We sell teaching and research equipment to schools, labs and small workshops from a catalogue.
Customers ask for a ready-made, laser-navigated AGV chassis on which to build their own transport robots.

1. Carry 60 kg, its centre up to 150 mm above the deck and up to 100 mm off the middle, fore or aft. The deck is flat, with M6 fixing points reached from above.
2. Run at 0.8 m/s. Laden, start at 0.5 m/s² up a 5% slope. Turn on the spot in an 800 mm aisle.
3. Work indoors on dry, hard floors with dips of 10 mm and door strips of 6 mm. Mopping splashes the underside.
4. At most 650 mm long, 500 mm wide and 420 mm high over everything that swings or stands out. Mass 32 kg with battery, so that two people can lift it.
5. Use the 12 V laser scanner that we stock, 76 mm across and 80 mm tall. Keep at least 240° of its view clear, whatever stands on the deck.
6. Follow ISO 3691-4: stop and hold without power, with an emergency stop. Laden, from full speed, stop within 0.6 m down the slope.
7. Run six hours on a 37 V battery. Charge at 42 V and 5 A from our 5.5 x 2.5 mm plug or our dock. The dock's two contact bars lie 171.5 and 193.5 mm above the floor, its infrared beacon 133 mm. Exposed contacts are dead away from the dock, and the base can't drive off while plugged in.
8. One person swaps the battery with hand keys while the base stands on the floor.
9. We plan 300 a year, at a works cost of at most €2,000 each and at most €20,000 of tooling.
10. We have a general workshop for machining, sheet metal, welding, printing, painting and electrical assembly. Outside firms supply castings, forgings, extrusions, plastic and rubber mouldings, springs, plating and circuit boards.

**Design reasoning**

**Grip and turning**

1. **Size the drive for 96 kg.** The parts add up to about 36 kg, more than the 32 kg asked, so I use the heavier figure. Rolling at 3% takes 28 N, the slope 47 N and the acceleration 48 N: 123 N in all. On two 150 mm wheels that is 62 N, or 4.6 N m, each.

2. **Put two driven wheels at mid-length and a caster at each corner.** The 540 x 360 mm body then turns in a circle of 2 x √(270² + 180²) = 649 mm. With a steered front wheel and a fixed axle 200 mm behind the middle, the front corners would sweep 2 x √(470² + 180²) = 1,007 mm, too much for the aisle.

3. **Stand the body on the casters and spring only the drives.** With six rigid wheels, a 10 mm dip leaves the drives hanging. Sprung casters would keep the grip but tilt the scanner: a payload 100 mm off the middle shifts 589 x 100/408 = 144 N from one end to the other. Even at 20 N/mm an end, that is 2°.
   Two springs of 1.07 N/mm, each fitted 41 mm short of its free length, and 32 N of drive weight press each tyre down with 120 N. The wheel can drop 12 mm and rise 15 mm. In a 10 mm dip it keeps 120 - 2 x 10.7 = 99 N.

4. **Guide each drive on a straight slide.** On a 90 mm trailing arm, the 62 N of thrust would change the tyre load by 62 x 75/90 = 52 N, and in one direction that is lost grip. So an aluminium carrier runs on two hardened 12 mm rods. The tyre stands 42 mm outboard of them; at full rise its 152 N load puts 152 x 42/57/2 = 56 N on each end of the two 57 mm linear bushes.

**Room for battery, motors and brakes**

5. **Put the motors inside the wheels.** A 100 mm geared motor inboard of each wheel would fill the space between the drives, where the 144 mm wide battery lies low. Frameless outer-rotor motors of 5 N m drive directly. Each turns on two 6002 bearings round a fixed 15 mm axle, clamped to the carrier.

6. **Brake with springs.** A brake of 3.2 N m on each carrier grips when current fails. Together they give 2 x 3.2/0.075 = 85 N at the floor, against 47 N from the slope.

**A clear view under a loaded deck**

7. **Look out of a slot below the deck.** A scanner on top would be blocked by whatever the customer builds. The slot is 50 mm high, open across the front without corner posts, and closed behind by a V-shaped wall. It leaves 269° clear. The scanner's lower part sits below the slot's floor.

8. **Carry the deck from behind the slot.** Folded beams are bolted to two posts over the drive housings, 60 mm behind the middle, and to two uprights 118 mm ahead of it. With the payload 100 mm forward, the uprights carry 589 x 160/178 = 530 N. Each puts 265 N on the 3 mm floor plate. The nearest caster swivels 106 mm further out, and its wheel can trail 29 mm beyond that. Taking only the strip ahead of the housings, less two 8 mm holes, that is 265 x 135/(151 x 3²/6) = 158 MPa. I choose S355 for its reserve against shocks. The housings bridge the plate's two notches.

9. **Fold and weld the body.** A moulded cover would need its own tool and still a frame inside. The €20,000 goes to the hub's die and the tyre's mould instead. The skin is 1.2 mm DC01 in two weldments: a shell that drops over the chassis, and a hood with the deck.

**Power that fails safe**

10. **Switch the drives through a contactor.** The battery feeds a 30 A fuse, then the power board, contactor and motor driver. The stop button has two break contacts: one feeds the contactor's coil and the precharge, the other the brakes and the driver's enable.

11. **Block the charging inputs.** Two copper strips at the dock's heights, and the socket, charge through diodes, so the battery can't make them live. A plug in the socket opens a break contact, and the board then holds the contactor open and the brakes on.

12. **Let the wheel cables move.** Each 6 mm motor cable leaves through the axle's 7 mm bore, loops under the floor plate and rises through a gland. The brake lead runs beside it. Most other leads end in keyed plugs.

**Making 300 a year**

- Floor plate, housings, beams and walls: laser-cut steel, folded where needed and powder coated. Uprights, battery tray and clamp, scanner shelf and sensor bar: the same, but zinc plated. The electronics tray is bare 5052 aluminium.
- Hatch: 6061 aluminium, lighter than steel.
- Carriers and axle caps: milled 6061, anodised. One carrier and one housing shape serve both sides.
- Hubs: gravity die cast A356, with draft, then turned. Tyres: natural rubber vulcanised on and keyed by a groove.
- Axles: turned C45. Spring seats: turned acetal.
- Front window: milled black acrylic that passes infrared.
- Bought: motors, brakes, bearings, bushes, casters, battery, driver, computer, scanner, sensors, switches and connectors.

**Assembly and service**

1. Press the nuts into the floor plate. Build each housing with its post, rods, springs and carrier; hold the carrier up in a press while the rod feet go on.
2. Push the housings into the floor plate's notches and bolt them.
3. Join hub and axle in a guided press, which holds the magnets off the stator. Clamp each wheel to its carrier from below, then fit the casters.
4. Fit sensor bar, battery tray, uprights, scanner shelf and electronics.
5. Lower the shell and screw it from below. Drop in the scanner and level it with shims.
6. Seat the hood on the shell, then bolt its beams where they have come to lie.
7. Lower the battery through the hatch, clamp it, plug it in and close the hatch.

A wheel comes out downward after four cap screws and two brake screws; its cables pull back through their glands.

**Check against the brief**

- **60 kg:** met standing. On a level floor the floor plate's front strip sees 158 of S355's 355 MPa, and the worst caster about 260 N of its 490 N. With one caster hanging over a dip, another takes about half of the casters' 700 N, 350 N, and the strip up to 350 x 135/226 = 209 MPa. Shocks while driving, and fatigue at the plate's holes, are still to be calculated. Six M6 threads take the customer's frame. Tipping is to be tested: I estimate that a caster pair lifts at 1.7 m/s² with the load 100 mm off, and the brakes give (85 + 28)/96 = 1.2, which stronger ones will raise.
- **Speed, slope and aisle:** 102 rpm gives 0.8 m/s, and 4.6 of 5 N m starts it on the slope, with a peak of 12 N m in hand for the mass still to come. At 96 kg this start needs a friction of 62/120 = 0.52, and 0.63 for a wheel in a 10 mm dip: to be tested. The aisle is met, at 649 of 800 mm, and still at 2 x √(319² + 180²) = 733 mm if the body grows by all of the 98 mm left.
- **Dips:** contact is met, with 99 N left on the tyre; climbing out of a sharp-edged dip is to be tested. At a crawl I expect it to fail, since the casters then climb only 3 mm: the run it needs, or larger casters, must be worked out first.
- **Splashes:** to be tested. The floor plate shields the electronics. Its front corners are rounded to follow the shell at 0.8 mm; ending 13 mm short of it, they would let splashes through. Four 8 mm holes for the key stay open under the scanner, and brakes and slides sit in housings that are open below. The holes need plugs and the brakes a shield; neither is in the model yet.
- **Door strips:** to be tested. Laden, on a smooth floor, I expect only 3 mm at a crawl; 6 mm needs a run of about 0.3 m/s. So the computer must be programmed to take strips with a run, backing off first if it has stopped against one; the test must show that a high load stays upright.
- **Size:** met, at 552 x 425 x 367 mm of 650 x 500 x 420, with casters swung out and charging strips included.
- **Mass:** missed, at about 36 kg. Steel sheet, brakes and sprung slides cost the difference. Lighter sheet would let the casters lift sooner, so I ask the buyer: may the 4.5 kg battery come out before two people lift the base, and may the rest pass 32 kg? It is 31.5 kg now, and the safety scanners, stronger brakes and casters set further apart will add to it.
- **View:** met, at 269° against 240°.
- **Holding and stopping:** 85 N holds against 47 N. The emergency stop is fitted, but the performance level of its circuit isn't shown and has to be worked out. The stop downhill is missed. It takes 0.8²/(2 x 0.69) = 0.46 m, plus 0.08 m for each 0.1 s of delay, but that counts on 28 N of rolling resistance; without it the stop takes 0.8²/(2 x 38/96) = 0.81 m. In a delay of 0.1 s the slope speeds it up to 0.8 + 0.1 x 47/96 = 0.85 m/s. The 0.52 m left then ask for 96 x 0.85²/(2 x 0.52) + 47 = 114 N, so the brakes must give at least 4.3 N m each. Where larger ones fit has to be worked out: only 1 mm is left between brake and hub cover. ISO 3691-4 as a whole is missed: it also asks for safety-rated detection of people, which the base lacks. It needs safety-rated scanners that cover every way it drives and open the stop circuit; two usually cost more than the €2,000 allowed for the whole base, so I ask the buyer for a higher limit. The model below has neither these scanners nor stronger brakes nor casters set further apart yet, and all three hold up its release. Empty, it stops at about 2.7 m/s², close to the 2.8 at which I expect casters to lift; brakes of 4.3 N m would make it 3.5. So the casters must stand further apart, for which, and for the scanners, the length leaves 650 - 552 = 98 mm; how far has to be worked out with the stronger brakes, and it adds mass.
- **Six hours:** to be tested. About 50 W for electronics and brakes and 45 W for driving give 740/95 = 7.8 h. Six hours allow 740/6 = 123 W, which leaves 28 W for the safety scanners and stronger brakes.
- **Charging:** met in layout, with the strips at 171.5 and 193.5 mm and the infrared receivers at 133 mm; the circuit is to be tested.
- **Battery swap:** met, with six hatch screws and two clamp screws. A customer's frame must leave the hatch free.
- **Cost and tooling:** not costed, but I expect the safety scanners to take the base past €2,000. Before release, the parts must be priced against that limit, and the hub's die and tyre's mould against €20,000.

design.py (build123d, millimetres) builds the pieces and their assembly, and ends with product, the parts list, where each made piece names the folder of its shop programs. Its other words: bodies: what moves as one, the first standing still; joins: how the copies of a body hold; joints: a tree, each at 0 in the pose drawn; stops: copies that meet at the end of a range; rolls: how it runs on the floor; springs: their two ends; cables: drawn only; order: each copy with the way it comes from, and how far; show: about six seconds of the product at work; along: threaded on before the wire is fixed; carries: the load of its use; yearly: how many are made in a year; spec: the ratings, loads, sizes and flows of such a product; drives: what moves each axis; tools: tool points with their payload. Part 1 of 3:

FILE: design.py
"""Laser-navigated AGV chassis for 60 kg: four corner casters, two braked hub motors on sprung slides between them, and a lidar in the slot under the deck.
It drives toward +y; +x is its right side; the rear wall with the controls faces -y."""
import math

from build123d import *


# ---- Body
BODY_L, BODY_W, TOP_Z = 540, 360, 367
SKIRT_Z, SLOT_Z, LIP_Z = 115, 285, 335  # the shell's lower edge; floor and ceiling of the lidar slot
SLOT_Y = 35  # where the slot ends in the side walls
HOOD_GAP = 0.6  # the seam between shell and hood
HOOD_Z = SLOT_Z + HOOD_GAP
CORNER_R, NOSE_R = 5, 12
SEAM_Y = (250, -258)  # the shell's two welds, in the right wall
SKIN, LIGHT, HEAVY, DECK_T, FLOOR_T = 1.2, 1.5, 2, 2.5, 3  # sheet thicknesses
HALF_L, HALF_W = BODY_L / 2, BODY_W / 2
IN_L, IN_W = HALF_L - SKIN, HALF_W - SKIN
DECK_Z, CEILING_Z = TOP_Z - DECK_T, LIP_Z + SKIN
SIDES = (1, -1)  # right, left
VEE_Y, VEE_HALF, VEE_LAP = 160, 35, 10  # the flat nose of the V wall; floor and ceiling run on behind it
GRILLE_D, GRILLE_PITCH, GRILLE_COUNT = 3, 5, (11, 7)
RAIL_W, RAIL_H, RAIL_L, RAIL_Y, RAIL_BOLT_X, RAIL_BOLTS = 54, 14, 270, -120, 132, 190
WINDOW_L, WINDOW_H, WINDOW_R, WINDOW_LAP, WINDOW_T = 88, 34, 2, 6, 3
PANEL_GAP, NECK_GAP = 0.4, 0.25  # a side, before coating: round what sits in a cut-out; round a threaded neck
CLEAR = {3: 3.4, 4: 4.5, 5: 5.5, 6: 6.6}  # clearance holes
WIDE = {4: 5.2, 5: 6.2, 6: 7.4}  # clearance holes that take up the scatter of a weldment
FREE_HOLE, WASHER = 9, (17, 6.4, 3)  # for M6 under a thick washer: the hood settles within 1.5 each way before it is bolted
BOND = 0.03  # play of a round seat that takes retaining compound
CLINCH = {3: (4.2, 6.3, 1.5), 4: (5.4, 7.9, 2), 6: (8.7, 11, 4)}  # clinch nuts: hole, body, height
STANDOFF = {3: 4.2, 4: 7.1}  # clinch standoffs: hole
SINK_D = 6.72  # head of ISO 10642 M3

# ---- Deck
HATCH_W, HATCH_L, HATCH_Y, HATCH_R, HATCH_GAP = 288, 386, -54, 3, 0.5
HATCH_SCREWS = [(s * 132, HATCH_Y + k * 181) for s in SIDES for k in (-1, 0, 1)]
PAYLOAD_X, PAYLOAD_PITCH, PEG_Y, PEG_D = 168, 185, -234, 6
PAYLOAD_HOLES = [(s * PAYLOAD_X, k * PAYLOAD_PITCH) for s in SIDES for k in (-1, 0, 1)]  # M6, for the buyer's superstructure
PEG_HOLES = [(s * PAYLOAD_X, PEG_Y) for s in SIDES]  # locate it; the beams close them from below
CABLE_SLOT_W, CABLE_SLOT_L = 42, 15
BEAM_H = DECK_Z - CEILING_Z
BEAM_X, BEAM_TOP, BEAM_FOOT, BEAM_L, BEAM_ACCESS = 115, 62, 26, 528, 10  # web, upper and lower flange, length, hole for the key
BEAM_BOLT_Z, FRAME_TOP = 350, 360  # where posts and uprights are bolted to the beams, and where they end
CROSS_TOP, CROSS_Y = 42, (118, -204)
GUSSET_PLAY = 0.4  # between its tongue and each flange of the cross beam

# ---- Floor and frame
FLOOR_Z = SKIRT_Z - 1
FLOOR_TOP = FLOOR_Z + FLOOR_T
FLOOR_HALF_W, FLOOR_HALF_L, FLOOR_R = 178, 268, (3, 10)  # rear and front corners follow the shell's, 0.8 inside it
UPRIGHT_W, UPRIGHT_FLANGE, UPRIGHT_TAB, UPRIGHT_BOLT, UPRIGHT_PITCH = 46, 14, 26, 14, 20
UPRIGHT_H, UPRIGHT_X = FRAME_TOP - FLOOR_TOP, 40
BRACKET_W, BRACKET_LEG, BRACKET_BOLT, BRACKET_X, BRACKET_Y = 26, 22, 13, 94, (142, -130)  # two beside each caster

# ---- Casters: 75 mm plate casters, bolt pattern 74 x 45
CASTER_X, CASTER_Y, TRAIL = 146, (208, -200), 29
CASTER_D, CASTER_W, CASTER_PIN = 75, 32, 8
CASTER_PLATE, CASTER_BOLTS = (62, 94, 3), (45, 74)
FORK_W, FORK_T, FORK_END, FORK_TOP, FORK_LOW = 46, 3, 38, 97, 31
SKIRT_D, SKIRT_TOP, SKIRT_LOW, KINGPIN_D = 58, 104, 83, 14

# ---- Drive housing
WHEEL_D, WHEEL_W, WHEEL_X = 150, 44, 140
AXLE_Z = WHEEL_D / 2
HOUSING_L, HOUSING_Y, HOUSING_IN, HOUSING_OUT, HOUSING_LOW, HOUSING_TOP = 184, 8, 80, 177, 45, 192
HOUSING_LIP, HOOK_HOLES = (115, 40), [(90, 56), (108, 56)]  # (x, z) in the end walls; it hangs by these holes for coating
GATE_W, HOUSING_PLAY = 82, 0.5  # where the carrier passes through the inner wall; fore and aft in the floor plate's notch
FOOT_L, FOOT_LEG, FOOT_BOLT, FOOT_PITCH = 86, 26, 14, 56
FOOT_X = (HOUSING_IN + HOUSING_OUT) / 2

# ---- Suspension
# The body stands on its four casters, which are bolted to the floor plate. Each drive slides on two rods, and two springs and its own weight press it down
# with 120 N: together two thirds of the empty weight, so the casters stay loaded. 10 lower or higher, the tyre bears 99 or 141 N.
TRAVEL = (-12, 15)  # the drive wheel below and above the casters' plane
ROD_X, ROD_Y, ROD_D, ROD_TAP, ROD_PEG = 98, 60, 12, 12, (8, 11)  # ground shaft, h6; M5 in its top; the peg that stands in its foot
BUSH_D, BUSH_L, BUSH_PLAY, BUSH_LEDGE = 21, 57, 0.04, (14, 3)  # LM12LUU; bore and height of the ledge that it stands on
CARRIER_X, CARRIER_W, CARRIER_L, CARRIER_TOP, CARRIER_BOSS, CARRIER_R, SADDLE_R = 83.5, 25, 74, 95, 14, 6, 1
CAP_L, CAP_T, CAP_R, CAP_BOLTS, CAP_GAP, CAP_PLAY, CAP_TAP = 44, 12, 3, (13, 30), 0.3, 0.2, 15
SPRING_D, SPRING_WIRE, SPRING_COILS, SPRING_FREE = 28, 2.2, 13, 126  # 1.07 N/mm; 44 N as fitted
SEAT_NECK, SEAT_T, SEAT_BORE = (17, 7), 3, 12.2  # the neck leaves room for the post's screws
BUFFER = (21, 11.5, 4)  # outside, bore, thickness: it grips the rod
POST_T, POST_W, POST_TAP, POST_PITCH = 12, 40, 12, 20  # the rods' feet are cut from the same bar
POST_X, POST_Y = BEAM_X - POST_T / 2, -ROD_Y
ROOF_Z = HOUSING_TOP - HEAVY

# ---- Hub motor: z runs outboard from the middle of the tyre
HUB_D, TYRE_CROWN, TYRE_HOLES, TYRE_HOLE_D, TYRE_HOLE_R, TYRE_HOLE_DEPTH = 128, 2.5, 30, 3.5, 68, 7
SPOKES, SPOKE_W, SPOKE_DEPTH, SPOKE_RADII, SPOKE_TURN = 6, 11, 2, (22, 55), -18
FACE_Z, COVER_T, SPIGOT = WHEEL_W / 2, 5, 1.5
RIM_Z = COVER_T - FACE_Z
KEY_W, KEY_DEPTH, HUB_LIP_D = 12, 1.5, 125  # the groove that keys the tyre; the recess for the cover
AXLE_D, AXLE_FLAT, AXLE_BORE, AXLE_END = 15, 6, 7, -72
COLLAR_D, STATOR_SEAT_D, STATOR_FLAT, SPIDER_T = 20, 18, 8, 7
LEAD_SLOT, LEAD_Z, TERMINALS, TERMINALS_Y = 9, 2.5, (12, 5, 6.5), 16  # the cores' way out of the axle, and their block on the stator
ENCODER_D, ENCODER_T, ENCODER_GAP, ENCODER_PLUG, ENCODER_PLUG_X = 47, 4, 0.5, 5, -14
BRAKE_D, BRAKE_L, BRAKE_BORE, BRAKE_BOLTS, BRAKE_TAP, BRAKE_OUTLET = 71, 19, 30, 63, 11.5, (27, 12)  # its lead leaves the back, beside the axle's cap
BRAKE_SLEEVE = (7, 4)
DISC_D, DISC_T, DISC_Z = 56, 3, -30
SQUARE, SQUARE_D, SQUARE_Z, COVER_BOSS_D = 22, 28, (-31, -24), 36  # the cover's square, which drives the brake disc
BEARING_D, BEARING_W, BEARING_Z, BOSS_D, RELIEF_D = 32, 9, 8, 40, 27  # 6002-2RS
BEARING_SEAT = BEARING_D - 0.02  # N7, since the outer rings turn; with retaining compound, for the warm hub
END_FLOAT = 0.3  # between the collar and the inboard bearing, so that closing the cover loads no ball
ROTOR_D, ROTOR_BORE, STATOR_D, STACK = 110, 100, 99, 24
HUB_FLOOR_Z, HUB_SHOULDER_D = 16.5, 103
COVER_SCREWS, COVER_SCREW_R, COVER_TAP = 6, 58.5, 8
CHAMFER = 0.5

# ---- Rear wall: (x, z)
DISPLAY_AT, DISPLAY_W, DISPLAY_H, DISPLAY_RIM, DISPLAY_DEPTH, DISPLAY_BOLTS = (0, 257), 61, 42, 3, 20, 98
DISPLAY_PAD_T, DISPLAY_SQUEEZE, DISPLAY_STRAP, DISPLAY_PASS = 3, 1, 30, (20, 12)
DISPLAY_BACK = DISPLAY_DEPTH + DISPLAY_PAD_T - DISPLAY_SQUEEZE
STOP_AT, CUP_D, CUP_FLOOR_D, CUP_FLANGE_D, CUP_DEPTH, CUP_R = (-78, 186), 59, 42, 66, 28, 2
STOP_D, STOP_THREAD, STOP_HOLE, STOP_BODY, STOP_TRAVEL = 29, 22, 22.3, 36, 4  # 22.3 panel hole of IEC 60947-5-1
CONTACT_AT, STRIP_PITCH, RIB_L, RIB_W, RIB_PROUD = (0, 182.5), 22, 86, 15, 1
STRIP_L, STRIP_W, STRIP_T, STRIP_CROWN, STRIP_SUNK, STRIP_BOLTS, STRIP_TAP, STRIP_PLAY = 81, 11, 12, 200, 6, 30, 7, 0.2
BLOCK_L, BLOCK_W, BLOCK_T, BLOCK_R, BLOCK_BOLTS = 88, 70, 6, 4, (60, 58)
EYES_AT, BEZEL_D, BEZEL_T, BEZEL_THREAD, BEZEL_L, EYE_D, EYE_L = [(s * 15, 133) for s in SIDES], 24, 1.5, 20, 12, 15, 22
BEZEL_RELIEF, BEZEL_LIP, BEZEL_MOUTH, EYE_SET = (18.6, 2), 14, 17, 1
PORT_AT, PORT_W, PORT_H, PORT_BOLTS, PORT_DEPTH = (78, 192), 10, 12, 36, 22  # takes a 5.5 x 2.5 barrel plug, which opens its switch contact
BUTTON_AT, BUTTON_D, BUTTON_H, BUTTON_THREAD, BUTTON_BODY, BUTTON_TRAVEL = (110, 193), 23, 6, 19, 30, 2
STUD_D, STUD_H = 7, 8  # tapped weld studs behind the wall
STUD_DEPTH = SKIN + STUD_H
BLOCK_H = BLOCK_T + STUD_DEPTH + RIB_PROUD
LUG_T, LUG_L = 0.8, 18
SPACER, SPRING_WASHER = (8, 4.3, 18), (9, 4.3, 1)  # outside, bore, length
SPACER_HOLE = 8.5

# ---- Sensors
LIDAR_Y, LIDAR_D, LIDAR_HOLE, LIDAR_BASE_H, LIDAR_HEAD_H = 213, 76, 83, 33, 47
LIDAR_BOLTS, LIDAR_PASS, LIDAR_ACCESS = (50, 30), 22, 8  # holes for its plug, and for the key from below
SHELF_Z, SHELF_W, SHELF_END, SHELF_BACK, SHELF_FLANGE, SHELF_BOLT_Z = 250, 110, 255, 34, 16, 230
BAR_Y, BAR_Z, BAR_L, BAR_H, BAR_TOP, BAR_FOOT, BAR_BOLT, BAR_BOLTS = 263, 160, 156, 28, 30, 52, 44, 120
RANGE_X, RANGE_D, RANGE_BOLTS, RANGE_DEPTH = (-35, -13, 13, 35), 13, 114, 16  # two senders and two receivers, drawn together behind the window
GASKET = (94, 24, 6)  # squeezed to 4 between bar and window
ANTENNA_AT, ANTENNA_THREAD, ANTENNA_STUD = (66, 165), 12, 12  # on the slot's floor, under the scan
SOUNDER, SOUNDER_MOUTH, SOUNDER_Z = (56, 38, 38), (50, 32, 2), (HOOD_Z + LIP_Z) / 2  # on the uprights, its mouth 3 behind the grille

# ---- Battery and electronics
BATTERY, BATTERY_Y, PAD_T, PAN_H, PAN_BOLTS = (144, 180, 100), 5, 4, 20, (100, 130)
PAN_FLARE, PAN_ANGLE = 10, 25  # leads the pack in from 4 aside
PAN_WINDOW = (80, 120, 5)  # in tray and pad, to save weight
BATTERY_Z = FLOOR_TOP + LIGHT + PAD_T
BATTERY_PLUG, HANDLE, HANDLE_PITCH = (-40, -70, 12), (100, 14, 32), 80  # on its top
CLAMP_W, CLAMP_HALF, CLAMP_BOLT_X, CLAMP_SLOT, CLAMP_END, CLAMP_PAD_T, SQUEEZE = 30, 76, 94, 11, 104, 6, 2
CLAMP_Z = BATTERY_Z + BATTERY[2] + CLAMP_PAD_T - SQUEEZE
TRAY_POST, TRAY_W, TRAY_Y, TRAY_FLANGE = 40, 304, (-235, -112), 12  # behind the battery
TRAY_Z = FLOOR_Z + TRAY_POST
TRAY_TOP = TRAY_Z + HEAVY
TRAY_HOLES = [(s * x, y) for s in SIDES for x, y in ((135, -122), (58, -224))]
GLAND_X, GLAND_Y, GLAND_THREAD, MOTOR_CABLE_D = (50, 26), -104, 12, 6  # motor, brake
FLOOR_PASSES = [(s * x, GLAND_Y) for s in SIDES for x in GLAND_X]
EAR_T, EAR, PLUG_H = 2, 5, 8  # the units' lugs: thickness, and hole to edge; height of their plugs
# Bought units: place, case, fixing holes, plugs on top. The housings' roofs carry their heat outside.
COMPUTER = (Pos(141, 30, HOUSING_TOP) * Rot(0, 0, -90), (110, 70, 36), [(i * 60, j * 22) for i in SIDES for j in SIDES], [(22 * k, -27) for k in range(-2, 3)])
DRIVER = (Pos(-141, 30, HOUSING_TOP) * Rot(0, 0, 90), *COMPUTER[1:])
RESISTOR = (Pos(-147, -62, HOUSING_TOP), (28, 16, 14), [(i * 19, 0) for i in SIDES], [(0, 0)])
FUSE = (Pos(-119, -190, TRAY_TOP), (42, 20, 20), [(i * 26, 0) for i in SIDES], [(-12, 0), (12, 0)])
RELAY = (Pos(-117, -150, TRAY_TOP), (44, 40, 40), [(i * 27, 0) for i in SIDES], [(-12, -12), (-12, 12), (12, -12)])
CONVERTER_12 = (Pos(117, -209, TRAY_TOP), (42, 38, 20), [(i * 26, 0) for i in SIDES], [(-11, 11), (11, 11)])
CONVERTER_5 = (Pos(117, -169, TRAY_TOP), *CONVERTER_12[1:])
WIRELESS = (Pos(117, -138, TRAY_TOP), (44, 20, 16), [(i * 27, 0) for i in SIDES], [(-14, 0), (0, 0), (14, 0)])
ROOF_UNITS = ((COMPUTER,), (DRIVER, RESISTOR))  # right, left
TRAY_UNITS = (WIRELESS, FUSE, RELAY, CONVERTER_12, CONVERTER_5)
BOARD_L, BOARD_W, BOARD_T, BOARD_R, BOARD_Y, BOARD_POST, BOARD_HOLE = 160, 100, 1.6, 3, -169, 10, 3.2
BOARD_HOLES = [(k * 75, s * 45) for k in (-1, 0, 1) for s in SIDES]
BOARD_Z = TRAY_Z + BOARD_POST
XT60, XT30, XH4 = (16, 8, 24), (10, 5, 18), (12.4, 5.8, 10)  # socket with its keyed plug
XT60_PINS, XT30_PINS, VH_PINS = (7.2, 4.5, 2), (5, 2.7, 2), (3.96, 1.7)  # pitch, hole, count
# Size, solder pins and places on the board. Each kind takes only its own plug, and two of a kind may be swapped without harm.
SOCKETS = {"Power socket": (XT60, XT60_PINS, {"J1": (-66, 20)}),  # battery
           "Drive socket": (XT60, XT60_PINS, {"J2": (-66, -2)}),
           "Feed socket": (XT30, XT30_PINS, {"J3": (-54, -42), "J4": (-36, -42)}),  # 12 V and 5 V converter
           "Charge socket": (XT30, XT30_PINS, {"J5": (-12, 42), "J6": (-56, 42)}),  # strips, charging socket
           "Stop socket": ((15.8, 8.5, 16.5), (*VH_PINS, 4), {"J7": (-17, -42)}),
           "Relay socket": ((19.8, 8.5, 16.5), (*VH_PINS, 5), {"J8": (17, -42)}),
           "Driver socket": ((14.9, 5.8, 10), None, {"J9": (38, -42)}),
           "Display socket": (XH4, None, {"J10": (55, -42)}),
           "Button socket": ((7.4, 5.8, 10), None, {"J11": (71, -14)}),
           "Eye socket": ((17.4, 5.8, 10), None, {"J12": (64, -29)}),
           "Signal socket": ((9.9, 5.8, 10), None, {"J13": (70, 0)}),  # computer
           "Brake socket": ((9, 7.3, 20), None, {"J14": (30, 42), "J15": (16, 42)}),
           "Sounder socket": ((7.9, 8.5, 16.5), (*VH_PINS, 2), {"J16": (48, 42)}),
           "Interlock socket": ((5.9, 4.5, 8), None, {"J17": (70, 26)})}  # the charging socket's switch contact

BASE, HANG = (Align.CENTER, Align.CENTER, Align.MIN), (Align.CENTER, Align.CENTER, Align.MAX)
CUT = Mode.SUBTRACT
FLIP = Rot(180, 0, 0)


# ---- Sketches that several pieces share
def strip(corners, t, radii=None):
    """Section of a folded sheet: one face runs through the corners and the metal lies to its left. The inside radii are t, if not given."""
    face = [Vector(*c) for c in corners]
    ways = [(b - a).normalized() for a, b in zip(face, face[1:])]
    lefts = [Vector(-w.Y, w.X) for w in (ways[0], *ways, ways[-1])]
    back = [p + (m + n) * (t / (1 + m.dot(n))) for p, m, n in zip(face, lefts, lefts[1:])]
    with BuildSketch() as section:
        Polygon(*face, *back[::-1], align=None)
        for p, q, u, v, r in zip(face[1:], back[1:], ways, ways[1:], radii or [t] * len(face)):
            outside, inside = (p, q) if u.cross(v).Z > 0 else (q, p)
            fillet(section.vertices().sort_by_distance(inside)[0], r)
            fillet(section.vertices().sort_by_distance(outside)[0], r + t)
    return section.sketch


def dots(points, d):
    with BuildSketch() as pattern:
        with Locations(*points):
            Circle(d / 2)
    return pattern.sketch


def grid(dx, dy, at=(0, 0)):
    return [(at[0] + i * dx / 2, at[1] + j * dy / 2) for i in SIDES for j in SIDES]


def fixings(*units):
    """Where the heads of the units' screws bear."""
    return [place * Pos(x, y, EAR_T) for place, _, holes, _ in units for x, y in holes]


def slot_outline(corner_r):
    """Floor and ceiling of the lidar slot, inside the walls."""
    half = [(VEE_HALF, VEE_Y - VEE_LAP), (IN_W, SLOT_Y - VEE_LAP), (IN_W, IN_L)]
    with BuildSketch() as outline:
        Polygon(*half, *[(-x, y) for x, y in half[::-1]], align=None)
        fillet(outline.vertices().group_by(Axis.Y)[-1], corner_r - SKIN)
    return outline.sketch


# ---- Places that both a piece and the assembly use
REAR_WALL = Plane.XZ.offset(HALF_L)
CASTERS = [Pos(s * CASTER_X, y) * Rot(0, 0, turn) for s in SIDES for y, turn in zip(CASTER_Y, (0, 180))]
TURNS = [Rot(0, 0, 90 - 90 * s) for s in SIDES]  # a piece of the right side serves the left, turned round
HOUSINGS = [Pos(0, HOUSING_Y) * turn for turn in TURNS]
FEET = [h * Pos(FOOT_X, j * HOUSING_L / 2, FLOOR_TOP) * Rot(0, 0, 90 - 90 * j) for h in HOUSINGS for j in SIDES]
UPRIGHTS = [Pos(s * UPRIGHT_X, CROSS_Y[0], FLOOR_TOP) for s in SIDES]
BRACKETS = [Pos(i * IN_W, y, FLOOR_TOP) * Rot(0, 0, 90 * i) for i in SIDES for y in BRACKET_Y] + [
    Pos(i * BRACKET_X, j * IN_L, FLOOR_TOP) * Rot(0, 0, 90 + 90 * j) for i in SIDES for j in SIDES]
BAR_HOLES = [(s * BAR_BOLTS / 2, BAR_Y - BAR_BOLT) for s in SIDES]
PAN_HOLES = grid(*PAN_BOLTS)
LIDAR_HOLES = grid(*LIDAR_BOLTS, (0, LIDAR_Y))
HOOD_HOLES = grid(2 * RAIL_BOLT_X, RAIL_BOLTS, (0, RAIL_Y))
POST_HOLES = [(POST_Y + j * POST_PITCH / 2, BEAM_BOLT_Z) for j in SIDES]
ROD_HOLES = [(ROD_X, j * ROD_Y) for j in SIDES]
# Screws: where the head bears
CASTER_SCREWS = [c * Pos(x, y, FLOOR_Z - CASTER_PLATE[2]) * FLIP for c in CASTERS for x, y in grid(*CASTER_BOLTS)]
FOOT_SCREWS = [f * Pos(s * FOOT_PITCH / 2, FOOT_BOLT, HEAVY) for f in FEET for s in SIDES]
UPRIGHT_SCREWS = [u * Pos(s * UPRIGHT_PITCH / 2, UPRIGHT_BOLT, HEAVY) for u in UPRIGHTS for s in SIDES]
SHELL_SCREWS = [b * Pos(0, BRACKET_BOLT, -FLOOR_T) * FLIP for b in BRACKETS]
PAN_SCREWS = [Pos(x, y + BATTERY_Y, FLOOR_TOP + LIGHT) for x, y in PAN_HOLES]
BAR_SCREWS = [Pos(x, y, FLOOR_TOP + LIGHT) for x, y in BAR_HOLES]
ROOF_SCREWS = [fixings(*units) for units in ROOF_UNITS]
UNIT_SCREWS = fixings(*TRAY_UNITS)


def plan(places):
    return [(p.position.X, p.position.Y) for p in places]


# ---- Frame
def make_floor_plate():
    """Carries the four casters and closes the electronics' bay from wall to wall. The housings are pushed home against its notches, which sets the wheels parallel."""
    with BuildPart() as floor:
        with BuildSketch() as outline:
            Rectangle(2 * FLOOR_HALF_W, 2 * FLOOR_HALF_L)
            for end, r in zip((0, -1), FLOOR_R):
                fillet(outline.vertices().group_by(Axis.Y)[end], r)
            with Locations(*[(s * (HOUSING_IN + HALF_W / 2), HOUSING_Y) for s in SIDES]):
                RectangleRounded(HALF_W, HOUSING_L + 2 * HOUSING_PLAY, 1.5, mode=CUT)
            for holes, d in ((plan(CASTER_SCREWS + FOOT_SCREWS + UPRIGHT_SCREWS), CLINCH[6][0]), (plan(PAN_SCREWS + BAR_SCREWS), CLINCH[4][0]),
                             (TRAY_HOLES, STANDOFF[4]), (plan(SHELL_SCREWS), WIDE[4]), (FLOOR_PASSES, GLAND_THREAD + 2 * NECK_GAP), (LIDAR_HOLES, LIDAR_ACCESS)):
                with Locations(*holes):
                    Circle(d / 2, mode=CUT)
        extrude(amount=FLOOR_T)
    return floor.part


def make_upright():
    """A channel with a foot toward +y; its top lies against the cross beam's web."""
    half, bend = UPRIGHT_W / 2, 2 * HEAVY
    with BuildPart() as upright:
        side = strip([(UPRIGHT_TAB, HEAVY), (0, HEAVY), (0, UPRIGHT_H)], HEAVY)
        extrude(Plane.YZ * side, half - bend, both=True)
        section = strip([(half, -UPRIGHT_FLANGE), (half, 0), (-half, 0), (-half, -UPRIGHT_FLANGE)], HEAVY)
        extrude(Plane.XY.offset(2 * bend) * section, UPRIGHT_H - 2 * bend, dir=(0, 0, 1))
        extrude(dots([(s * UPRIGHT_PITCH / 2, UPRIGHT_BOLT) for s in SIDES], CLEAR[6]), HEAVY, mode=CUT)
        extrude(Plane.XZ * dots([(0, BEAM_BOLT_Z - FLOOR_TOP)], FREE_HOLE), HEAVY, mode=CUT)
        extrude(Plane.XZ * dots([(0, SHELF_BOLT_Z - FLOOR_TOP)], CLINCH[6][0]), HEAVY, mode=CUT)
        extrude(Plane.XZ * dots([(0, SOUNDER_Z - FLOOR_TOP)], CLINCH[4][0]), HEAVY, mode=CUT)
    return upright.part


def make_post():
    """Flat bar that props the deck's beam on the housing's roof, right over the rear spring."""
    with BuildPart() as post:
        with Locations((0, POST_Y, HOUSING_TOP)):
            Box(POST_T, POST_W, FRAME_TOP - HOUSING_TOP, align=BASE)
        extrude(Plane.YZ * dots(POST_HOLES, FREE_HOLE), POST_T, both=True, mode=CUT)
        extrude(Plane.XY.offset(HOUSING_TOP) * dots([(0, y) for y, _ in POST_HOLES], 6), POST_TAP, mode=CUT)
    return post.part


# ---- Body: two weldments, their seams sanded flush. The shell stands on the floor plate, and the hood, with the deck, on the shell's rails.
def make_shell():
    """Wraps front, left side and rear, up to the floor of the lidar slot."""
    wrap = [(HALF_W, SEAM_Y[0]), (HALF_W, HALF_L), (-HALF_W, HALF_L), (-HALF_W, -HALF_L), (HALF_W, -HALF_L), (HALF_W, SEAM_Y[1])]
    with BuildPart() as shell:
        extrude(Plane.XY.offset(SKIRT_Z) * strip(wrap, SKIN, [NOSE_R - SKIN] * 2 + [CORNER_R - SKIN] * 2), SLOT_Z - SKIRT_Z, dir=(0, 0, 1))
        with BuildSketch(REAR_WALL):
            with Locations(DISPLAY_AT):
                Rectangle(DISPLAY_W + 2 * PANEL_GAP, DISPLAY_H + 2 * PANEL_GAP)
            with Locations(STOP_AT):
                Circle(CUP_D / 2)
            with Locations(CONTACT_AT), GridLocations(0, STRIP_PITCH, 1, 2):
                SlotOverall(RIB_L + 2 * PANEL_GAP, RIB_W + 2 * PANEL_GAP)
            with Locations(*EYES_AT):
                Circle(BEZEL_THREAD / 2 + NECK_GAP)
            with Locations(PORT_AT):
                Rectangle(PORT_W + 2 * PANEL_GAP, PORT_H + 2 * PANEL_GAP)
            with Locations(BUTTON_AT):
                Circle(BUTTON_THREAD / 2 + NECK_GAP)
        extrude(amount=-SKIN, mode=CUT)
        with BuildSketch(Plane.XZ.offset(-HALF_L)):
            with Locations((0, BAR_Z)):
                RectangleRounded(WINDOW_L + 2 * PANEL_GAP, WINDOW_H + 2 * PANEL_GAP, WINDOW_R + PANEL_GAP)
        extrude(amount=SKIN, mode=CUT)
    return shell.part


def make_side_panel():
    """Closes the shell on the right."""
    front, back = SEAM_Y
    with BuildPart() as panel:
        with BuildSketch():
            Polygon((back, SKIRT_Z), (front, SKIRT_Z), (front, SLOT_Z), (back, SLOT_Z), align=None)
        extrude(amount=SKIN)
    return panel.part


def band(end, low):
    """A U from the slot's ends round the front (1) or the rear (-1), up to the deck."""
    corners = [(end * HALF_W, SLOT_Y), (end * HALF_W, end * HALF_L), (-end * HALF_W, end * HALF_L), (-end * HALF_W, SLOT_Y)]
    with BuildPart() as wall:
        extrude(Plane.XY.offset(low) * strip(corners, SKIN, [CORNER_R - SKIN] * 2), TOP_Z - low, dir=(0, 0, 1))
    return wall.part


def make_hood():
    return band(-1, HOOD_Z)


def make_front_lip():
    return band(1, LIP_Z)


def make_slot_floor():
    with BuildPart() as floor:
        extrude(slot_outline(NOSE_R), SKIN)
        extrude(dots([(0, LIDAR_Y)], LIDAR_HOLE), SKIN, mode=CUT)
        extrude(dots([ANTENNA_AT], ANTENNA_THREAD + 2 * NECK_GAP), SKIN, mode=CUT)
    return floor.part


def make_shell_rail():
    """Lines the seam. The shell's pair takes clinch nuts; the hood's pair, turned over, lies on it."""
    with BuildPart() as rail:
        extrude(Plane.XZ * strip([(0, -RAIL_H), (0, 0), (-RAIL_W, 0)], SKIN), RAIL_L / 2, both=True)
        extrude(dots([(RAIL_BOLT_X - IN_W, j * RAIL_BOLTS / 2) for j in SIDES], CLINCH[4][0]), -SKIN, mode=CUT)
    return rail.part


def angle(length, leg, t, holes, d):
    with BuildPart() as bracket:
        extrude(Plane.YZ * strip([(0, leg), (0, 0), (leg, 0)], t), length / 2, both=True)
        extrude(dots(holes, d), t, mode=CUT)
    return bracket.part


def make_shell_bracket():
    return angle(BRACKET_W, BRACKET_LEG, LIGHT, [(0, BRACKET_BOLT)], CLINCH[4][0])


def cup_line():
    """The stop cup's visible face, as (r, z) from its floor outward."""
    height = CUP_DEPTH - SKIN
    return [(STOP_HOLE / 2, 0), (CUP_FLOOR_D / 2, 0), (CUP_D / 2 - 1, height), (CUP_FLANGE_D / 2, height)]


def make_stop_cup():
    with BuildPart() as cup:
        revolve(Plane.XZ * strip(cup_line()[::-1], SKIN, (CUP_R, CUP_R)), Axis.Z)
    return cup.part


def make_front_window():
    """Black to the eye, and clear to the range sensors' 940 nm."""
    with BuildPart() as window:
        with BuildSketch():
            RectangleRounded(WINDOW_L + 2 * WINDOW_LAP, WINDOW_H + 2 * WINDOW_LAP, WINDOW_R)
        extrude(amount=WINDOW_T - SKIN)
        with BuildSketch():
            RectangleRounded(WINDOW_L, WINDOW_H, WINDOW_R)
        extrude(amount=WINDOW_T)
    return window.part


def make_window_gasket():
    """Gives each lens a dark tunnel to the window, so that no receiver sees its sender."""
    with BuildPart() as gasket:
        with BuildSketch():
            RectangleRounded(*GASKET[:2], 2)
            with Locations(*[(x, 0) for x in RANGE_X]):
                Circle(RANGE_D / 2 + 0.5, mode=CUT)
        extrude(amount=GASKET[2])
    return gasket.part


def make_deck():
    with BuildPart() as deck:
        with BuildSketch():
            RectangleRounded(2 * IN_W, 2 * IN_L, CORNER_R - SKIN)
            with Locations((0, HATCH_Y)):
                RectangleRounded(HATCH_W + 2 * HATCH_GAP, HATCH_L + 2 * HATCH_GAP, HATCH_R + HATCH_GAP, mode=CUT)
            with Locations((0, HATCH_Y - HATCH_L / 2)):
                RectangleRounded(CABLE_SLOT_W, 2 * CABLE_SLOT_L, 2, mode=CUT)
            with Locations(*PAYLOAD_HOLES):
                Circle(CLEAR[6] / 2, mode=CUT)
            with Locations(*PEG_HOLES):
                Circle(PEG_D / 2, mode=CUT)
        extrude(amount=DECK_T)
    return deck.part


def make_hatch():
    with BuildPart() as hatch:
        with BuildSketch():
            with Locations((0, HATCH_Y)):
                RectangleRounded(HATCH_W, HATCH_L, HATCH_R)
        extrude(amount=DECK_T)
        with Locations(*[(x, y, DECK_T) for x, y in HATCH_SCREWS]):
            CounterSinkHole(CLEAR[3] / 2, SINK_D / 2, counter_sink_angle=90)
    return hatch.part


def make_slot_ceiling():
    with BuildPart() as ceiling:
        extrude(slot_outline(CORNER_R), SKIN)
    return ceiling.part


def make_vee_wall():
    """Closes the slot behind the lidar and leaves it 269 degrees of view."""
    height = LIP_Z - HOOD_Z
    with BuildPart() as wall:
        extrude(strip([(IN_W, SLOT_Y), (VEE_HALF, VEE_Y), (-VEE_HALF, VEE_Y), (-IN_W, SLOT_Y)], SKIN), height, dir=(0, 0, 1))
        with BuildSketch(Plane.XZ.offset(-VEE_Y)):
            with Locations((0, height / 2)), GridLocations(GRILLE_PITCH, GRILLE_PITCH, *GRILLE_COUNT):
                Circle(GRILLE_D / 2)
        extrude(amount=SKIN, mode=CUT)
    return wall.part


def make_long_beam_right():
    """A channel that opens outward and leaves the hatch free. Its upper flange is the hatch's ledge and carries the payload nuts."""
    upper = Plane.XY.offset(BEAM_H)
    with BuildPart() as beam:
        section = strip([(BEAM_X + BEAM_TOP, BEAM_H), (BEAM_X, BEAM_H), (BEAM_X, 0), (BEAM_X + BEAM_FOOT, 0)], LIGHT)
        extrude(Plane.XZ * section, BEAM_L / 2, both=True)
        extrude(upper * dots(HATCH_SCREWS, CLINCH[3][0]), -LIGHT, mode=CUT)
        extrude(upper * dots(PAYLOAD_HOLES, CLINCH[6][0]), -LIGHT, mode=CUT)
        extrude(dots(HOOD_HOLES, BEAM_ACCESS), BEAM_H, mode=CUT)
        extrude(Plane.YZ.offset(BEAM_X) * dots([(y, z - CEILING_Z) for y, z in POST_HOLES], CLINCH[6][0]), LIGHT, mode=CUT)
    return beam.part


def make_long_beam_left():
    with BuildPart() as beam:
        add(make_long_beam_right())
        mirror(about=Plane.YZ, mode=Mode.REPLACE)
    return beam.part


def make_cross_beam():
    """A channel that opens forward; the uprights are bolted to its web."""
    with BuildPart() as beam:
        extrude(Plane.YZ * strip([(CROSS_TOP, BEAM_H), (0, BEAM_H), (0, 0), (BEAM_FOOT, 0)], HEAVY), BEAM_X, both=True)
        extrude(Plane.XZ * dots([(s * UPRIGHT_X, BEAM_BOLT_Z - CEILING_Z) for s in SIDES], CLINCH[6][0]), -HEAVY, mode=CUT)
    return beam.part


def make_rear_beam():
    """An angle that ties the long beams and carries the hatch's rear end."""
    with BuildPart() as beam:
        extrude(Plane.YZ * strip([(0, 0), (0, BEAM_H), (-CROSS_TOP, BEAM_H)], LIGHT), BEAM_X, both=True)
    return beam.part


def make_gusset():
    """Stands between deck and ceiling and carries the middle of the overhang."""
    start, toe, step, notch = CROSS_Y[0] + HEAVY, CROSS_Y[0] + BEAM_FOOT + 1, CROSS_Y[0] + CROSS_TOP + 1, 3
    low, high = HEAVY + GUSSET_PLAY, BEAM_H - HEAVY - GUSSET_PLAY
    with BuildPart() as gusset:
        with BuildSketch():
            Polygon((start, low + notch), (start + notch, low), (toe, low), (toe, 0), (IN_L, 0), (IN_L, BEAM_H), (step, BEAM_H), (step, high),
                    (start + notch, high), (start, high - notch), align=None)
        extrude(amount=LIGHT / 2, both=True)
    return gusset.part


# ---- Drive housing and suspension
CAP_Z = AXLE_Z - AXLE_FLAT
CARRIER_LOW = CAP_Z + CAP_GAP
BRAKE_HOLES = [(j * BRAKE_BOLTS / 2, AXLE_Z) for j in SIDES]
BUSH_Z = CARRIER_LOW + BUSH_LEDGE[1]
ROD_LOW = CARRIER_LOW + TRAVEL[0] - BUFFER[2]  # the rod's shoulder, on its foot
SEAT_LOW = BUSH_Z + BUSH_L + TRAVEL[1] + BUFFER[2]
SPRING_TOP = ROOF_Z - SEAT_NECK[1] - SEAT_T
SPRING_L = SPRING_TOP - CARRIER_TOP
ROD_FOOT = (HOUSING_IN + HEAVY - ROD_X, BUFFER[0] / 2 + CHAMFER)  # its ends, from the rod
ROD_FOOT_HOLES = [(j * POST_PITCH / 2, ROD_LOW - POST_T / 2) for j in SIDES]


def make_drive_housing():
    """Outer wall and two end walls, which lap half the inner wall's edge for the weld. It is open below, and one piece serves both sides."""
    half, inner, (lip_x, lip_z) = HOUSING_L / 2, HOUSING_IN + HEAVY / 2, HOUSING_LIP
    with BuildPart() as housing:
        walls = strip([(inner, -half), (HOUSING_OUT, -half), (HOUSING_OUT, half), (inner, half)], HEAVY)
        extrude(Plane.XY.offset(lip_z) * walls, HOUSING_TOP - lip_z, dir=(0, 0, 1))
        with BuildSketch(Plane.XZ):
            with Locations((lip_x, 0)):
                Rectangle(HALF_W, HOUSING_LOW, align=(Align.MIN, Align.MIN))
            with Locations(*HOOK_HOLES):
                Circle(CLEAR[3] / 2)
        extrude(amount=half, both=True, mode=CUT)
    return housing.part


def roof_blank():
    """Roof and inner wall, which are welded in between the housing's walls. The rods hang from the roof, and their feet are screwed to the wall."""
    with BuildPart() as roof:
        section = strip([(HOUSING_OUT - HEAVY, HOUSING_TOP), (HOUSING_IN, HOUSING_TOP), (HOUSING_IN, HOUSING_LIP[1])], HEAVY)
        extrude(Plane.XZ.offset(-HOUSING_Y) * section, HOUSING_L / 2 - HEAVY, both=True)
        fillet(roof.edges().filter_by(Axis.Z).group_by(Axis.X)[-1], HEAVY)
        for holes, d in ((ROD_HOLES, WIDE[5]), ([(POST_X, y) for y, _ in POST_HOLES], CLEAR[6]), ([(CLAMP_BOLT_X, HOUSING_Y)], CLINCH[6][0])):
            extrude(Plane.XY.offset(ROOF_Z) * dots(holes, d), HEAVY, mode=CUT)
        with BuildSketch(Plane.YZ.offset(HOUSING_IN)):
            RectangleRounded(GATE_W, 2 * FLOOR_Z, 2)
            with Locations(*[(rod + y, z) for _, rod in ROD_HOLES for y, z in ROD_FOOT_HOLES]):
                Circle(CLEAR[5] / 2)
        extrude(amount=HEAVY, mode=CUT)
    return roof.part


def make_housing_roof():
    """Carries the computer."""
    with BuildPart() as roof:
        add(roof_blank())
        extrude(Plane.XY.offset(HOUSING_TOP) * dots(plan(ROOF_SCREWS[0]), CLINCH[4][0]), -HEAVY, mode=CUT)
    return roof.part


def make_housing_roof_left():
    """Carries the motor driver and its resistor."""
    with BuildPart() as roof:
        add(roof_blank())
        mirror(about=Plane.YZ, mode=Mode.REPLACE)
        extrude(Plane.XY.offset(HOUSING_TOP) * dots(plan(ROOF_SCREWS[1]), CLINCH[4][0]), -HEAVY, mode=CUT)
    return roof.part


def make_housing_foot():
    return angle(FOOT_L, FOOT_LEG, HEAVY, [(s * FOOT_PITCH / 2, FOOT_BOLT) for s in SIDES], WIDE[6])


CARRIER_IN, CARRIER_OUT, CARRIER_BAY = CARRIER_X - CARRIER_W / 2, CARRIER_X + CARRIER_W / 2, BRAKE_D / 2 + CARRIER_R + 0.5


def carrier_outline():
    """From above: the web that takes axle and brake, and at each end a boss that reaches outward past the brake."""
    near, far = ROD_X - CARRIER_BOSS, ROD_X + CARRIER_BOSS
    half = [(CARRIER_IN, CARRIER_L / 2), (near, CARRIER_L / 2), (near, ROD_Y), (far, ROD_Y), (far, CARRIER_BAY), (CARRIER_OUT, CARRIER_BAY)]
    with BuildSketch() as outline:
        Polygon(*[(x, -y) for x, y in half], *half[::-1], align=None)
        with Locations(*ROD_HOLES):
            Circle(CARRIER_BOSS)
        for corners, r in (((half[1], half[5]), CARRIER_R), ((half[0], half[4]), 2)):
            fillet([outline.vertices().sort_by_distance((x, j * y))[0] for x, y in corners for j in SIDES], r)
    return outline.sketch


def make_wheel_carrier():
    """Slides on the rods; the springs stand on its bosses, and the axle's saddle opens downward. Turned round, it serves the left side."""
    top, inboard = Plane.XY.offset(CARRIER_TOP), Plane.YZ.offset(CARRIER_IN)
    with BuildPart() as carrier:
        extrude(top * carrier_outline(), CARRIER_TOP - CARRIER_LOW, dir=(0, 0, -1))
        extrude(top * dots(ROD_HOLES, BUSH_D), BUSH_Z - CARRIER_TOP, mode=CUT)
        chamfer(carrier.edges().filter_by(GeomType.CIRCLE).filter_by(lambda e: e.is_closed).group_by(Axis.Z)[-1], CHAMFER)
        extrude(dots(ROD_HOLES, BUSH_LEDGE[0]), BUSH_Z, mode=CUT)
        with BuildSketch(inboard):
            with Locations((0, AXLE_Z - AXLE_D / 2)):
                SlotCenterToCenter(AXLE_D, AXLE_D, rotation=90)
            with Locations(*BRAKE_HOLES):
                Circle(CLEAR[4] / 2)
        extrude(amount=CARRIER_W, mode=CUT)
        fillet([carrier.edges().sort_by_distance((CARRIER_X, j * AXLE_D / 2, CARRIER_LOW))[0] for j in SIDES], SADDLE_R)
        extrude(Plane.XY.offset(CARRIER_LOW) * dots(grid(*CAP_BOLTS, (CARRIER_X, 0)), 6), CAP_TAP, mode=CUT)
    return carrier.part


def make_guide_rod():
    """z = 0 is its shoulder. Its screws are tightened with the carrier run up, and its foot's with the carrier run down, so the pair stands parallel."""
    r, peg, low, top = ROD_D / 2, (ROD_PEG[0] - BOND) / 2, -ROD_PEG[1], ROOF_Z - ROD_LOW
    with BuildPart() as rod:
        add(turned((0, low), (peg - CHAMFER, low), (peg, low + CHAMFER), (peg, 0), (r - CHAMFER, 0), (r, CHAMFER), (r, top - CHAMFER), (r - CHAMFER, top), (0, top)))
        extrude(Plane.XY.offset(top) * dots([(0, 0)], 5), -ROD_TAP, mode=CUT)
    return rod.part


def make_rod_foot():
    near, far = ROD_FOOT
    with BuildPart() as foot:
        with Locations((near, 0, ROD_LOW)):
            Box(far - near, POST_W, POST_T, align=(Align.MIN, Align.CENTER, Align.MAX))
        extrude(dots([(0, 0)], ROD_PEG[0]), ROD_LOW, mode=CUT)
        chamfer(foot.edges().filter_by(GeomType.CIRCLE), CHAMFER)
        extrude(Plane.YZ.offset(near) * dots(ROD_FOOT_HOLES, 5), ROD_TAP, mode=CUT)
    return foot.part


def make_linear_bush():
    """Sealed at both ends."""
    r, bore = (BUSH_D - BOND) / 2, (ROD_D + BUSH_PLAY) / 2
    return turned((bore, 0), (r - CHAMFER, 0), (r, CHAMFER), (r, BUSH_L - CHAMFER), (r - CHAMFER, BUSH_L), (bore, BUSH_L))


def make_spring():
    return tube(SPRING_D, SPRING_D - 2 * SPRING_WIRE, SPRING_L)


def make_spring_seat():
    """z = 0 bears on the spring. Its spigot guides the spring's upper end, as the bush does the lower, and backs the upper buffer."""
    r, bore, neck, low, top = BUSH_D / 2, SEAT_BORE / 2, SEAT_NECK[0] / 2, SEAT_LOW - SPRING_TOP, ROOF_Z - SPRING_TOP
    return turned((bore + CHAMFER, low), (r - 1, low), (r, low + 1), (r, 0), (SPRING_D / 2, 0), (SPRING_D / 2, SEAT_T), (neck, SEAT_T), (neck, top),
                  (bore + CHAMFER, top), (bore, top - CHAMFER), (bore, low + CHAMFER))


def make_axle_cap():
    with BuildPart() as cap:
        with BuildSketch():
            RectangleRounded(CARRIER_W, CAP_L, CAP_R)
            with Locations(*grid(*CAP_BOLTS)):
                Circle(CLEAR[6] / 2, mode=CUT)
        extrude(amount=CAP_T)
    return cap.part


def tube(outside, bore, length):
    with BuildPart() as ring:
        with BuildSketch():
            Circle(outside / 2)
            Circle(bore / 2, mode=CUT)
        extrude(amount=length)
    return ring.part


# ---- Hub motor
BEARING_END = BEARING_Z + BEARING_W
INBOARD_Z = RIM_Z + SPIGOT + ENCODER_T  # the face of the cover's boss and of its bearing
INBOARD_END = INBOARD_Z - BEARING_W
CLAMP_AT = CARRIER_X - WHEEL_X
BRAKE_Z = CLAMP_AT + CARRIER_W / 2
COVER_HOLES = [(COVER_SCREW_R * math.cos(k * math.tau / COVER_SCREWS), COVER_SCREW_R * math.sin(k * math.tau / COVER_SCREWS)) for k in range(COVER_SCREWS)]


def turned(*outline):
    """A half section, as (r, z), revolved about z."""
    with BuildPart() as body:
        with BuildSketch(Plane.XZ):
            Polygon(*outline, align=None)
        revolve(axis=Axis.Z)
    return body.part

def spoke_pockets(depth):
    """The six cast hollows between the spokes, from their floor upward, with draft."""
    inner, outer = SPOKE_RADII
    with BuildSketch() as hollows:
        Circle(outer)
        Circle(inner, mode=CUT)
        with PolarLocations(outer / 2, SPOKES):
            Rectangle(outer + 2, SPOKE_W, mode=CUT)
        fillet(hollows.vertices(), 3)
    with BuildPart() as pockets:
        extrude(Plane.XY.offset(FACE_Z - SPOKE_DEPTH) * hollows.sketch, depth, taper=-10)
        fillet(pockets.edges().group_by(Axis.Z)[0], 1.5)
    return pockets.part


def hub_web():
    """The hub's floor with the cast, drafted and filleted hollow between boss and rim."""
    boss, rim = BOSS_D / 2, HUB_SHOULDER_D / 2
    with BuildPart() as web:
        with BuildSketch(Plane.XZ) as section:
            Polygon((boss - 1, FACE_Z), (boss - 1, BEARING_Z), (boss, BEARING_Z), (boss + 0.5, HUB_FLOOR_Z), (rim - 0.3, HUB_FLOOR_Z), (rim, STACK / 2),
                    (rim + 1, STACK / 2), (rim + 1, FACE_Z), align=None)
            fillet([v for v in section.vertices() if abs(v.Y - HUB_FLOOR_Z) < 0.01], 3)
        revolve(axis=Axis.Z)
    return web.part


def tyre_seat():
    """The face that the rubber is vulcanised to, as (r, z) from inboard to outboard."""
    r, key = HUB_D / 2, KEY_W / 2
    return [(r, -FACE_Z), (r, -key), (r - KEY_DEPTH, -key), (r - KEY_DEPTH, key), (r, key), (r, FACE_Z)]


def make_hub():
    lip, bore, seat, boss, rim = HUB_LIP_D / 2, ROTOR_D / 2, BEARING_SEAT / 2, BOSS_D / 2 - 1, HUB_SHOULDER_D / 2 + 1
    with BuildPart() as hub:
        add(hub_web())
        add(turned((0, FACE_Z), (0, BEARING_END + 1), (RELIEF_D / 2, BEARING_END + 1), (RELIEF_D / 2, BEARING_END), (seat, BEARING_END),
                   (seat, BEARING_Z + CHAMFER), (seat + CHAMFER, BEARING_Z), (boss, BEARING_Z), (boss, FACE_Z)))
        add(turned((rim, FACE_Z), (rim, STACK / 2), (bore, STACK / 2), (bore, RIM_Z + CHAMFER), (bore + CHAMFER, RIM_Z), (lip, RIM_Z), (lip, -FACE_Z), *tyre_seat()))
        add(spoke_pockets(SPOKE_DEPTH + 1), mode=CUT)
        extrude(Plane.XY.offset(RIM_Z) * dots(COVER_HOLES, 3), COVER_TAP, mode=CUT)
    return hub.part


COVER_D, SPIGOT_D, COVER_BORE = HUB_LIP_D - 0.3, ROTOR_D - 0.04, AXLE_D + 0.6


def make_hub_cover():
    """Its spigot centres it in the hub and takes a bead of sealant. The encoder ring seats on its web."""
    seat, spigot, web, (tip, root) = BEARING_SEAT / 2, SPIGOT_D / 2, RIM_Z + SPIGOT, SQUARE_Z
    with BuildPart() as cover:
        add(turned((COVER_BORE / 2, tip), (SQUARE_D / 2 - 1, tip), (SQUARE_D / 2, tip + 1), (SQUARE_D / 2, root), (COVER_BOSS_D / 2, root), (COVER_BOSS_D / 2, -FACE_Z),
                   (COVER_D / 2, -FACE_Z), (COVER_D / 2, RIM_Z), (spigot, RIM_Z), (spigot, web - 0.3), (spigot - 0.3, web), (BOSS_D / 2, web),
                   (BOSS_D / 2, INBOARD_Z - CHAMFER), (BOSS_D / 2 - CHAMFER, INBOARD_Z), (seat + CHAMFER, INBOARD_Z), (seat, INBOARD_Z - CHAMFER), (seat, INBOARD_END),
                   (RELIEF_D / 2, INBOARD_END), (RELIEF_D / 2, INBOARD_END - 1), (COVER_BORE / 2, INBOARD_END - 1)))
        with BuildSketch(Plane.XY.offset(tip)):
            Circle(SQUARE_D)
            Rectangle(SQUARE, SQUARE, mode=CUT)
        extrude(amount=root - tip, mode=CUT)
        with Locations(*[Pos(x, y, -FACE_Z) * FLIP for x, y in COVER_HOLES]):
            CounterSinkHole(CLEAR[3] / 2, SINK_D / 2, counter_sink_angle=90)
    return cover.part


SHANK_D, COLLAR_Z = AXLE_D - BOND, INBOARD_Z + END_FLOAT


def make_axle():
    """Fixed. One flat lies on the cap; the other keys stator and encoder head. The cable's sheath ends in the bore, and its cores sweep out
    through the slot, where they are bedded in silicone."""
    r, seat = SHANK_D / 2, (STATOR_SEAT_D - BOND) / 2
    with BuildPart() as axle:
        add(turned((0, AXLE_END), (r - CHAMFER, AXLE_END), (r, AXLE_END + CHAMFER), (r, COLLAR_Z),
                   (COLLAR_D / 2, COLLAR_Z), (COLLAR_D / 2, -SPIDER_T), (seat, -SPIDER_T), (seat, BEARING_Z - 0.3), (seat - 0.3, BEARING_Z), (r, BEARING_Z),
                   (r, BEARING_END - CHAMFER), (r - CHAMFER, BEARING_END), (0, BEARING_END)))
        with Locations((0, 0, AXLE_END)):
            Cylinder(AXLE_BORE / 2, LEAD_Z + LEAD_SLOT / 2 - AXLE_END, align=BASE, mode=CUT)
        with Locations((0, AXLE_FLAT + AXLE_D / 2, CLAMP_AT)):
            Box(AXLE_D, AXLE_D, CARRIER_W + CAP_PLAY, mode=CUT)
        with Locations((0, STATOR_FLAT + AXLE_D / 2, COLLAR_Z)):
            Box(AXLE_D, AXLE_D, BEARING_Z - COLLAR_Z, align=BASE, mode=CUT)
        with BuildSketch(Plane.XZ):
            with Locations((0, LEAD_Z)):
                SlotOverall(LEAD_SLOT, AXLE_BORE, rotation=90)
        extrude(amount=-COLLAR_D, mode=CUT)
    return axle.part


def make_tyre():
    """Vulcanised onto the blasted and primed hub."""
    shoulder = WHEEL_D / 2 - TYRE_CROWN
    with BuildPart() as tyre:
        with BuildSketch(Plane.XZ) as section:
            with BuildLine():
                tread = ThreePointArc((shoulder, -FACE_Z), (WHEEL_D / 2, 0), (shoulder, FACE_Z))
                Polyline(tread @ 0, *tyre_seat(), tread @ 1)
            make_face()
            fillet(section.vertices().group_by(Axis.X)[-1], 1.5)
        revolve(axis=Axis.Z)
        with Locations(*[(0, 0, s * (FACE_Z - TYRE_HOLE_DEPTH / 2)) for s in SIDES]), PolarLocations(TYRE_HOLE_R, TYRE_HOLES):
            Cylinder(TYRE_HOLE_D / 2, TYRE_HOLE_DEPTH, mode=CUT)
    return tyre.part


def d_ring(outside, bore):
    """A disc whose D bore fits the axle's flat."""
    with BuildSketch() as ring:
        Circle(outside / 2)
        Circle(bore / 2, mode=CUT)
        with Locations((0, STATOR_FLAT + BOND + 2)):
            Rectangle(bore, 4)
    return ring.sketch


def make_stator():
    """27 wound teeth on a spider, which carries the terminal block."""
    with BuildPart() as stator:
        with BuildSketch():
            Circle(STATOR_D / 2)
            Circle(26, mode=CUT)
            with PolarLocations(STATOR_D / 2, 27, start_angle=180 / 27):
                Rectangle(7, 2, mode=CUT)
        extrude(amount=STACK / 2, both=True)
        with PolarLocations(37, 27):
            Box(17, 6, STACK + 5)
        extrude(d_ring(54, STATOR_SEAT_D), -SPIDER_T)
        with Locations((0, TERMINALS_Y)):
            Box(*TERMINALS, align=BASE)
        with Locations((ENCODER_PLUG_X, TERMINALS_Y)):
            Box(ENCODER_PLUG + 1, ENCODER_PLUG + 1, SPIDER_T, align=HANG, mode=CUT)
    return stator.part


def make_magnet_ring():
    """A steel yoke with 30 magnets."""
    with BuildPart() as ring:
        with BuildSketch():
            Circle(ROTOR_D / 2 - 0.03)
            Circle(ROTOR_BORE / 2, mode=CUT)
            with PolarLocations(ROTOR_BORE / 2, 30):
                Rectangle(4, 1, mode=CUT)
        extrude(amount=STACK / 2, both=True)
    return ring.part


def make_encoder_head():
    """Centred and clocked by the axle's collar, and seated on the spider, through which its plug stands."""
    with BuildPart() as head:
        extrude(d_ring(ENCODER_D + 3, COLLAR_D + BOND), INBOARD_Z + ENCODER_GAP + SPIDER_T)
        with Locations((ENCODER_PLUG_X, TERMINALS_Y)):
            Box(ENCODER_PLUG, ENCODER_PLUG, SPIDER_T + TERMINALS[2], align=BASE)
    return head.part


def make_encoder_ring():
    return tube(ENCODER_D, BOSS_D + 2 * BOND, ENCODER_T)


def make_brake():
    """Coil, springs, armature and pressure plate. Its back is screwed to the carrier."""
    r, bore, face, room = BRAKE_D / 2, BRAKE_BORE / 2, BRAKE_Z + BRAKE_L, DISC_D / 2 + 1
    low, high = DISC_Z - 0.05, DISC_Z + DISC_T + 0.05
    with BuildPart() as brake:
        add(turned((bore, BRAKE_Z), (r, BRAKE_Z), (r, face - CHAMFER), (r - CHAMFER, face), (bore, face), (bore, high), (room, high), (room, low), (bore, low)))
        extrude(Plane.XY.offset(BRAKE_Z) * dots([BRAKE_OUTLET], BRAKE_SLEEVE[0]), -BRAKE_SLEEVE[1])
        extrude(Plane.XY.offset(BRAKE_Z) * dots([(y, 0) for y, _ in BRAKE_HOLES], 4), BRAKE_TAP, mode=CUT)
    return brake.part


def make_brake_disc():
    with BuildPart() as disc:
        with BuildSketch():
            Circle(DISC_D / 2)
            RectangleRounded(SQUARE + 0.1, SQUARE + 0.1, 2, mode=CUT)
        extrude(amount=DISC_T)
    return disc.part


def make_inner_ring():
    return tube(20.4, AXLE_D, BEARING_W)


def make_outer_ring():
    return tube(BEARING_D, 20.5, BEARING_W)


# ---- Caster: the origin is on the floor under the swivel, and the wheel trails toward +y
def make_caster_plate():
    length, width, t = CASTER_PLATE
    with BuildPart() as plate:
        with BuildSketch(Plane.XY.offset(FLOOR_Z)):
            RectangleRounded(length, width, 6)
            with Locations(*grid(*CASTER_BOLTS)):
                Circle(CLEAR[6] / 2, mode=CUT)
        extrude(amount=-t)
        race, rivet = SKIRT_TOP + 0.1, FORK_TOP - FORK_T - 0.1
        add(turned((0, rivet - 4), (17, rivet - 4), (19, rivet), (KINGPIN_D / 2, rivet), (KINGPIN_D / 2, race), (SKIRT_D / 2 - 2, race),
                   (SKIRT_D / 2 - 2, FLOOR_Z - t), (0, FLOOR_Z - t)))
    return plate.part


def make_caster_fork():
    r, under, legs = SKIRT_D / 2, FORK_TOP - FORK_T, (Align.MIN, Align.CENTER, Align.MIN)
    with BuildPart() as fork:
        with Locations(Pos(0, 0, FORK_LOW) * Rot(0, 0, 90)):
            Cylinder(r, SKIRT_TOP - FORK_LOW, align=BASE)
            Box(FORK_END, FORK_W, FORK_TOP - FORK_LOW, align=legs)
            Cylinder(r - FORK_T, under - FORK_LOW, align=BASE, mode=CUT)
            Box(FORK_END, FORK_W - 2 * FORK_T, under - FORK_LOW, align=legs, mode=CUT)
        with BuildSketch(Plane.YZ):  # the skirt falls from the leading side to the axle
            Polygon((-r - 1, SKIRT_LOW + 1), (-r - 1, FORK_LOW), (TRAIL - 7, FORK_LOW), align=None)
        extrude(amount=SKIRT_D, both=True, mode=CUT)
        Hole(KINGPIN_D / 2 + 0.05, 2 * FLOOR_Z)
        axle = Plane((0, TRAIL, CASTER_D / 2), z_dir=(1, 0, 0))
        with Locations(axle):
            Cylinder(CASTER_PIN / 2, FORK_W)
        for s in SIDES:
            with Locations(axle.offset(s * (FORK_W - FORK_T + 1) / 2)):
                Cylinder(5.5, FORK_T + 7)  # spacer inside, bolt head outside
    return fork.part


def make_caster_wheel():
    with BuildPart() as wheel:
        Cylinder(CASTER_D / 2, CASTER_W)
        fillet(wheel.edges().filter_by(GeomType.CIRCLE), CASTER_W / 2 - 1)
        Cylinder(8, FORK_W - 2 * FORK_T - 6.2)
        Hole(CASTER_PIN / 2 + 0.04)
    return wheel.part


# ---- Rear wall: z points out of the wall
def make_contact_block():
    """Insulates the charging strips; its ribs stand through the wall. z = 0 is its back."""
    with BuildPart() as block:
        with BuildSketch():
            RectangleRounded(BLOCK_L, BLOCK_W, BLOCK_R)
            with Locations(*grid(*BLOCK_BOLTS)):
                Circle(WIDE[4] / 2, mode=CUT)
        extrude(amount=BLOCK_T)
        with BuildSketch():
            with GridLocations(0, STRIP_PITCH, 1, 2):
                SlotOverall(RIB_L, RIB_W)
        extrude(amount=BLOCK_H)
        with BuildSketch(Plane.XY.offset(BLOCK_H)):
            with GridLocations(0, STRIP_PITCH, 1, 2):
                SlotOverall(STRIP_L + STRIP_PLAY, STRIP_W + STRIP_PLAY)
        extrude(amount=-STRIP_SUNK, mode=CUT)
        with Locations(*grid(STRIP_BOLTS, STRIP_PITCH)):
            Hole(CLEAR[4] / 2)
        with GridLocations(0, STRIP_PITCH, 1, 2):  # the terminals' spacers pass through and bear on the copper
            Hole(SPACER_HOLE / 2)
    return block.part
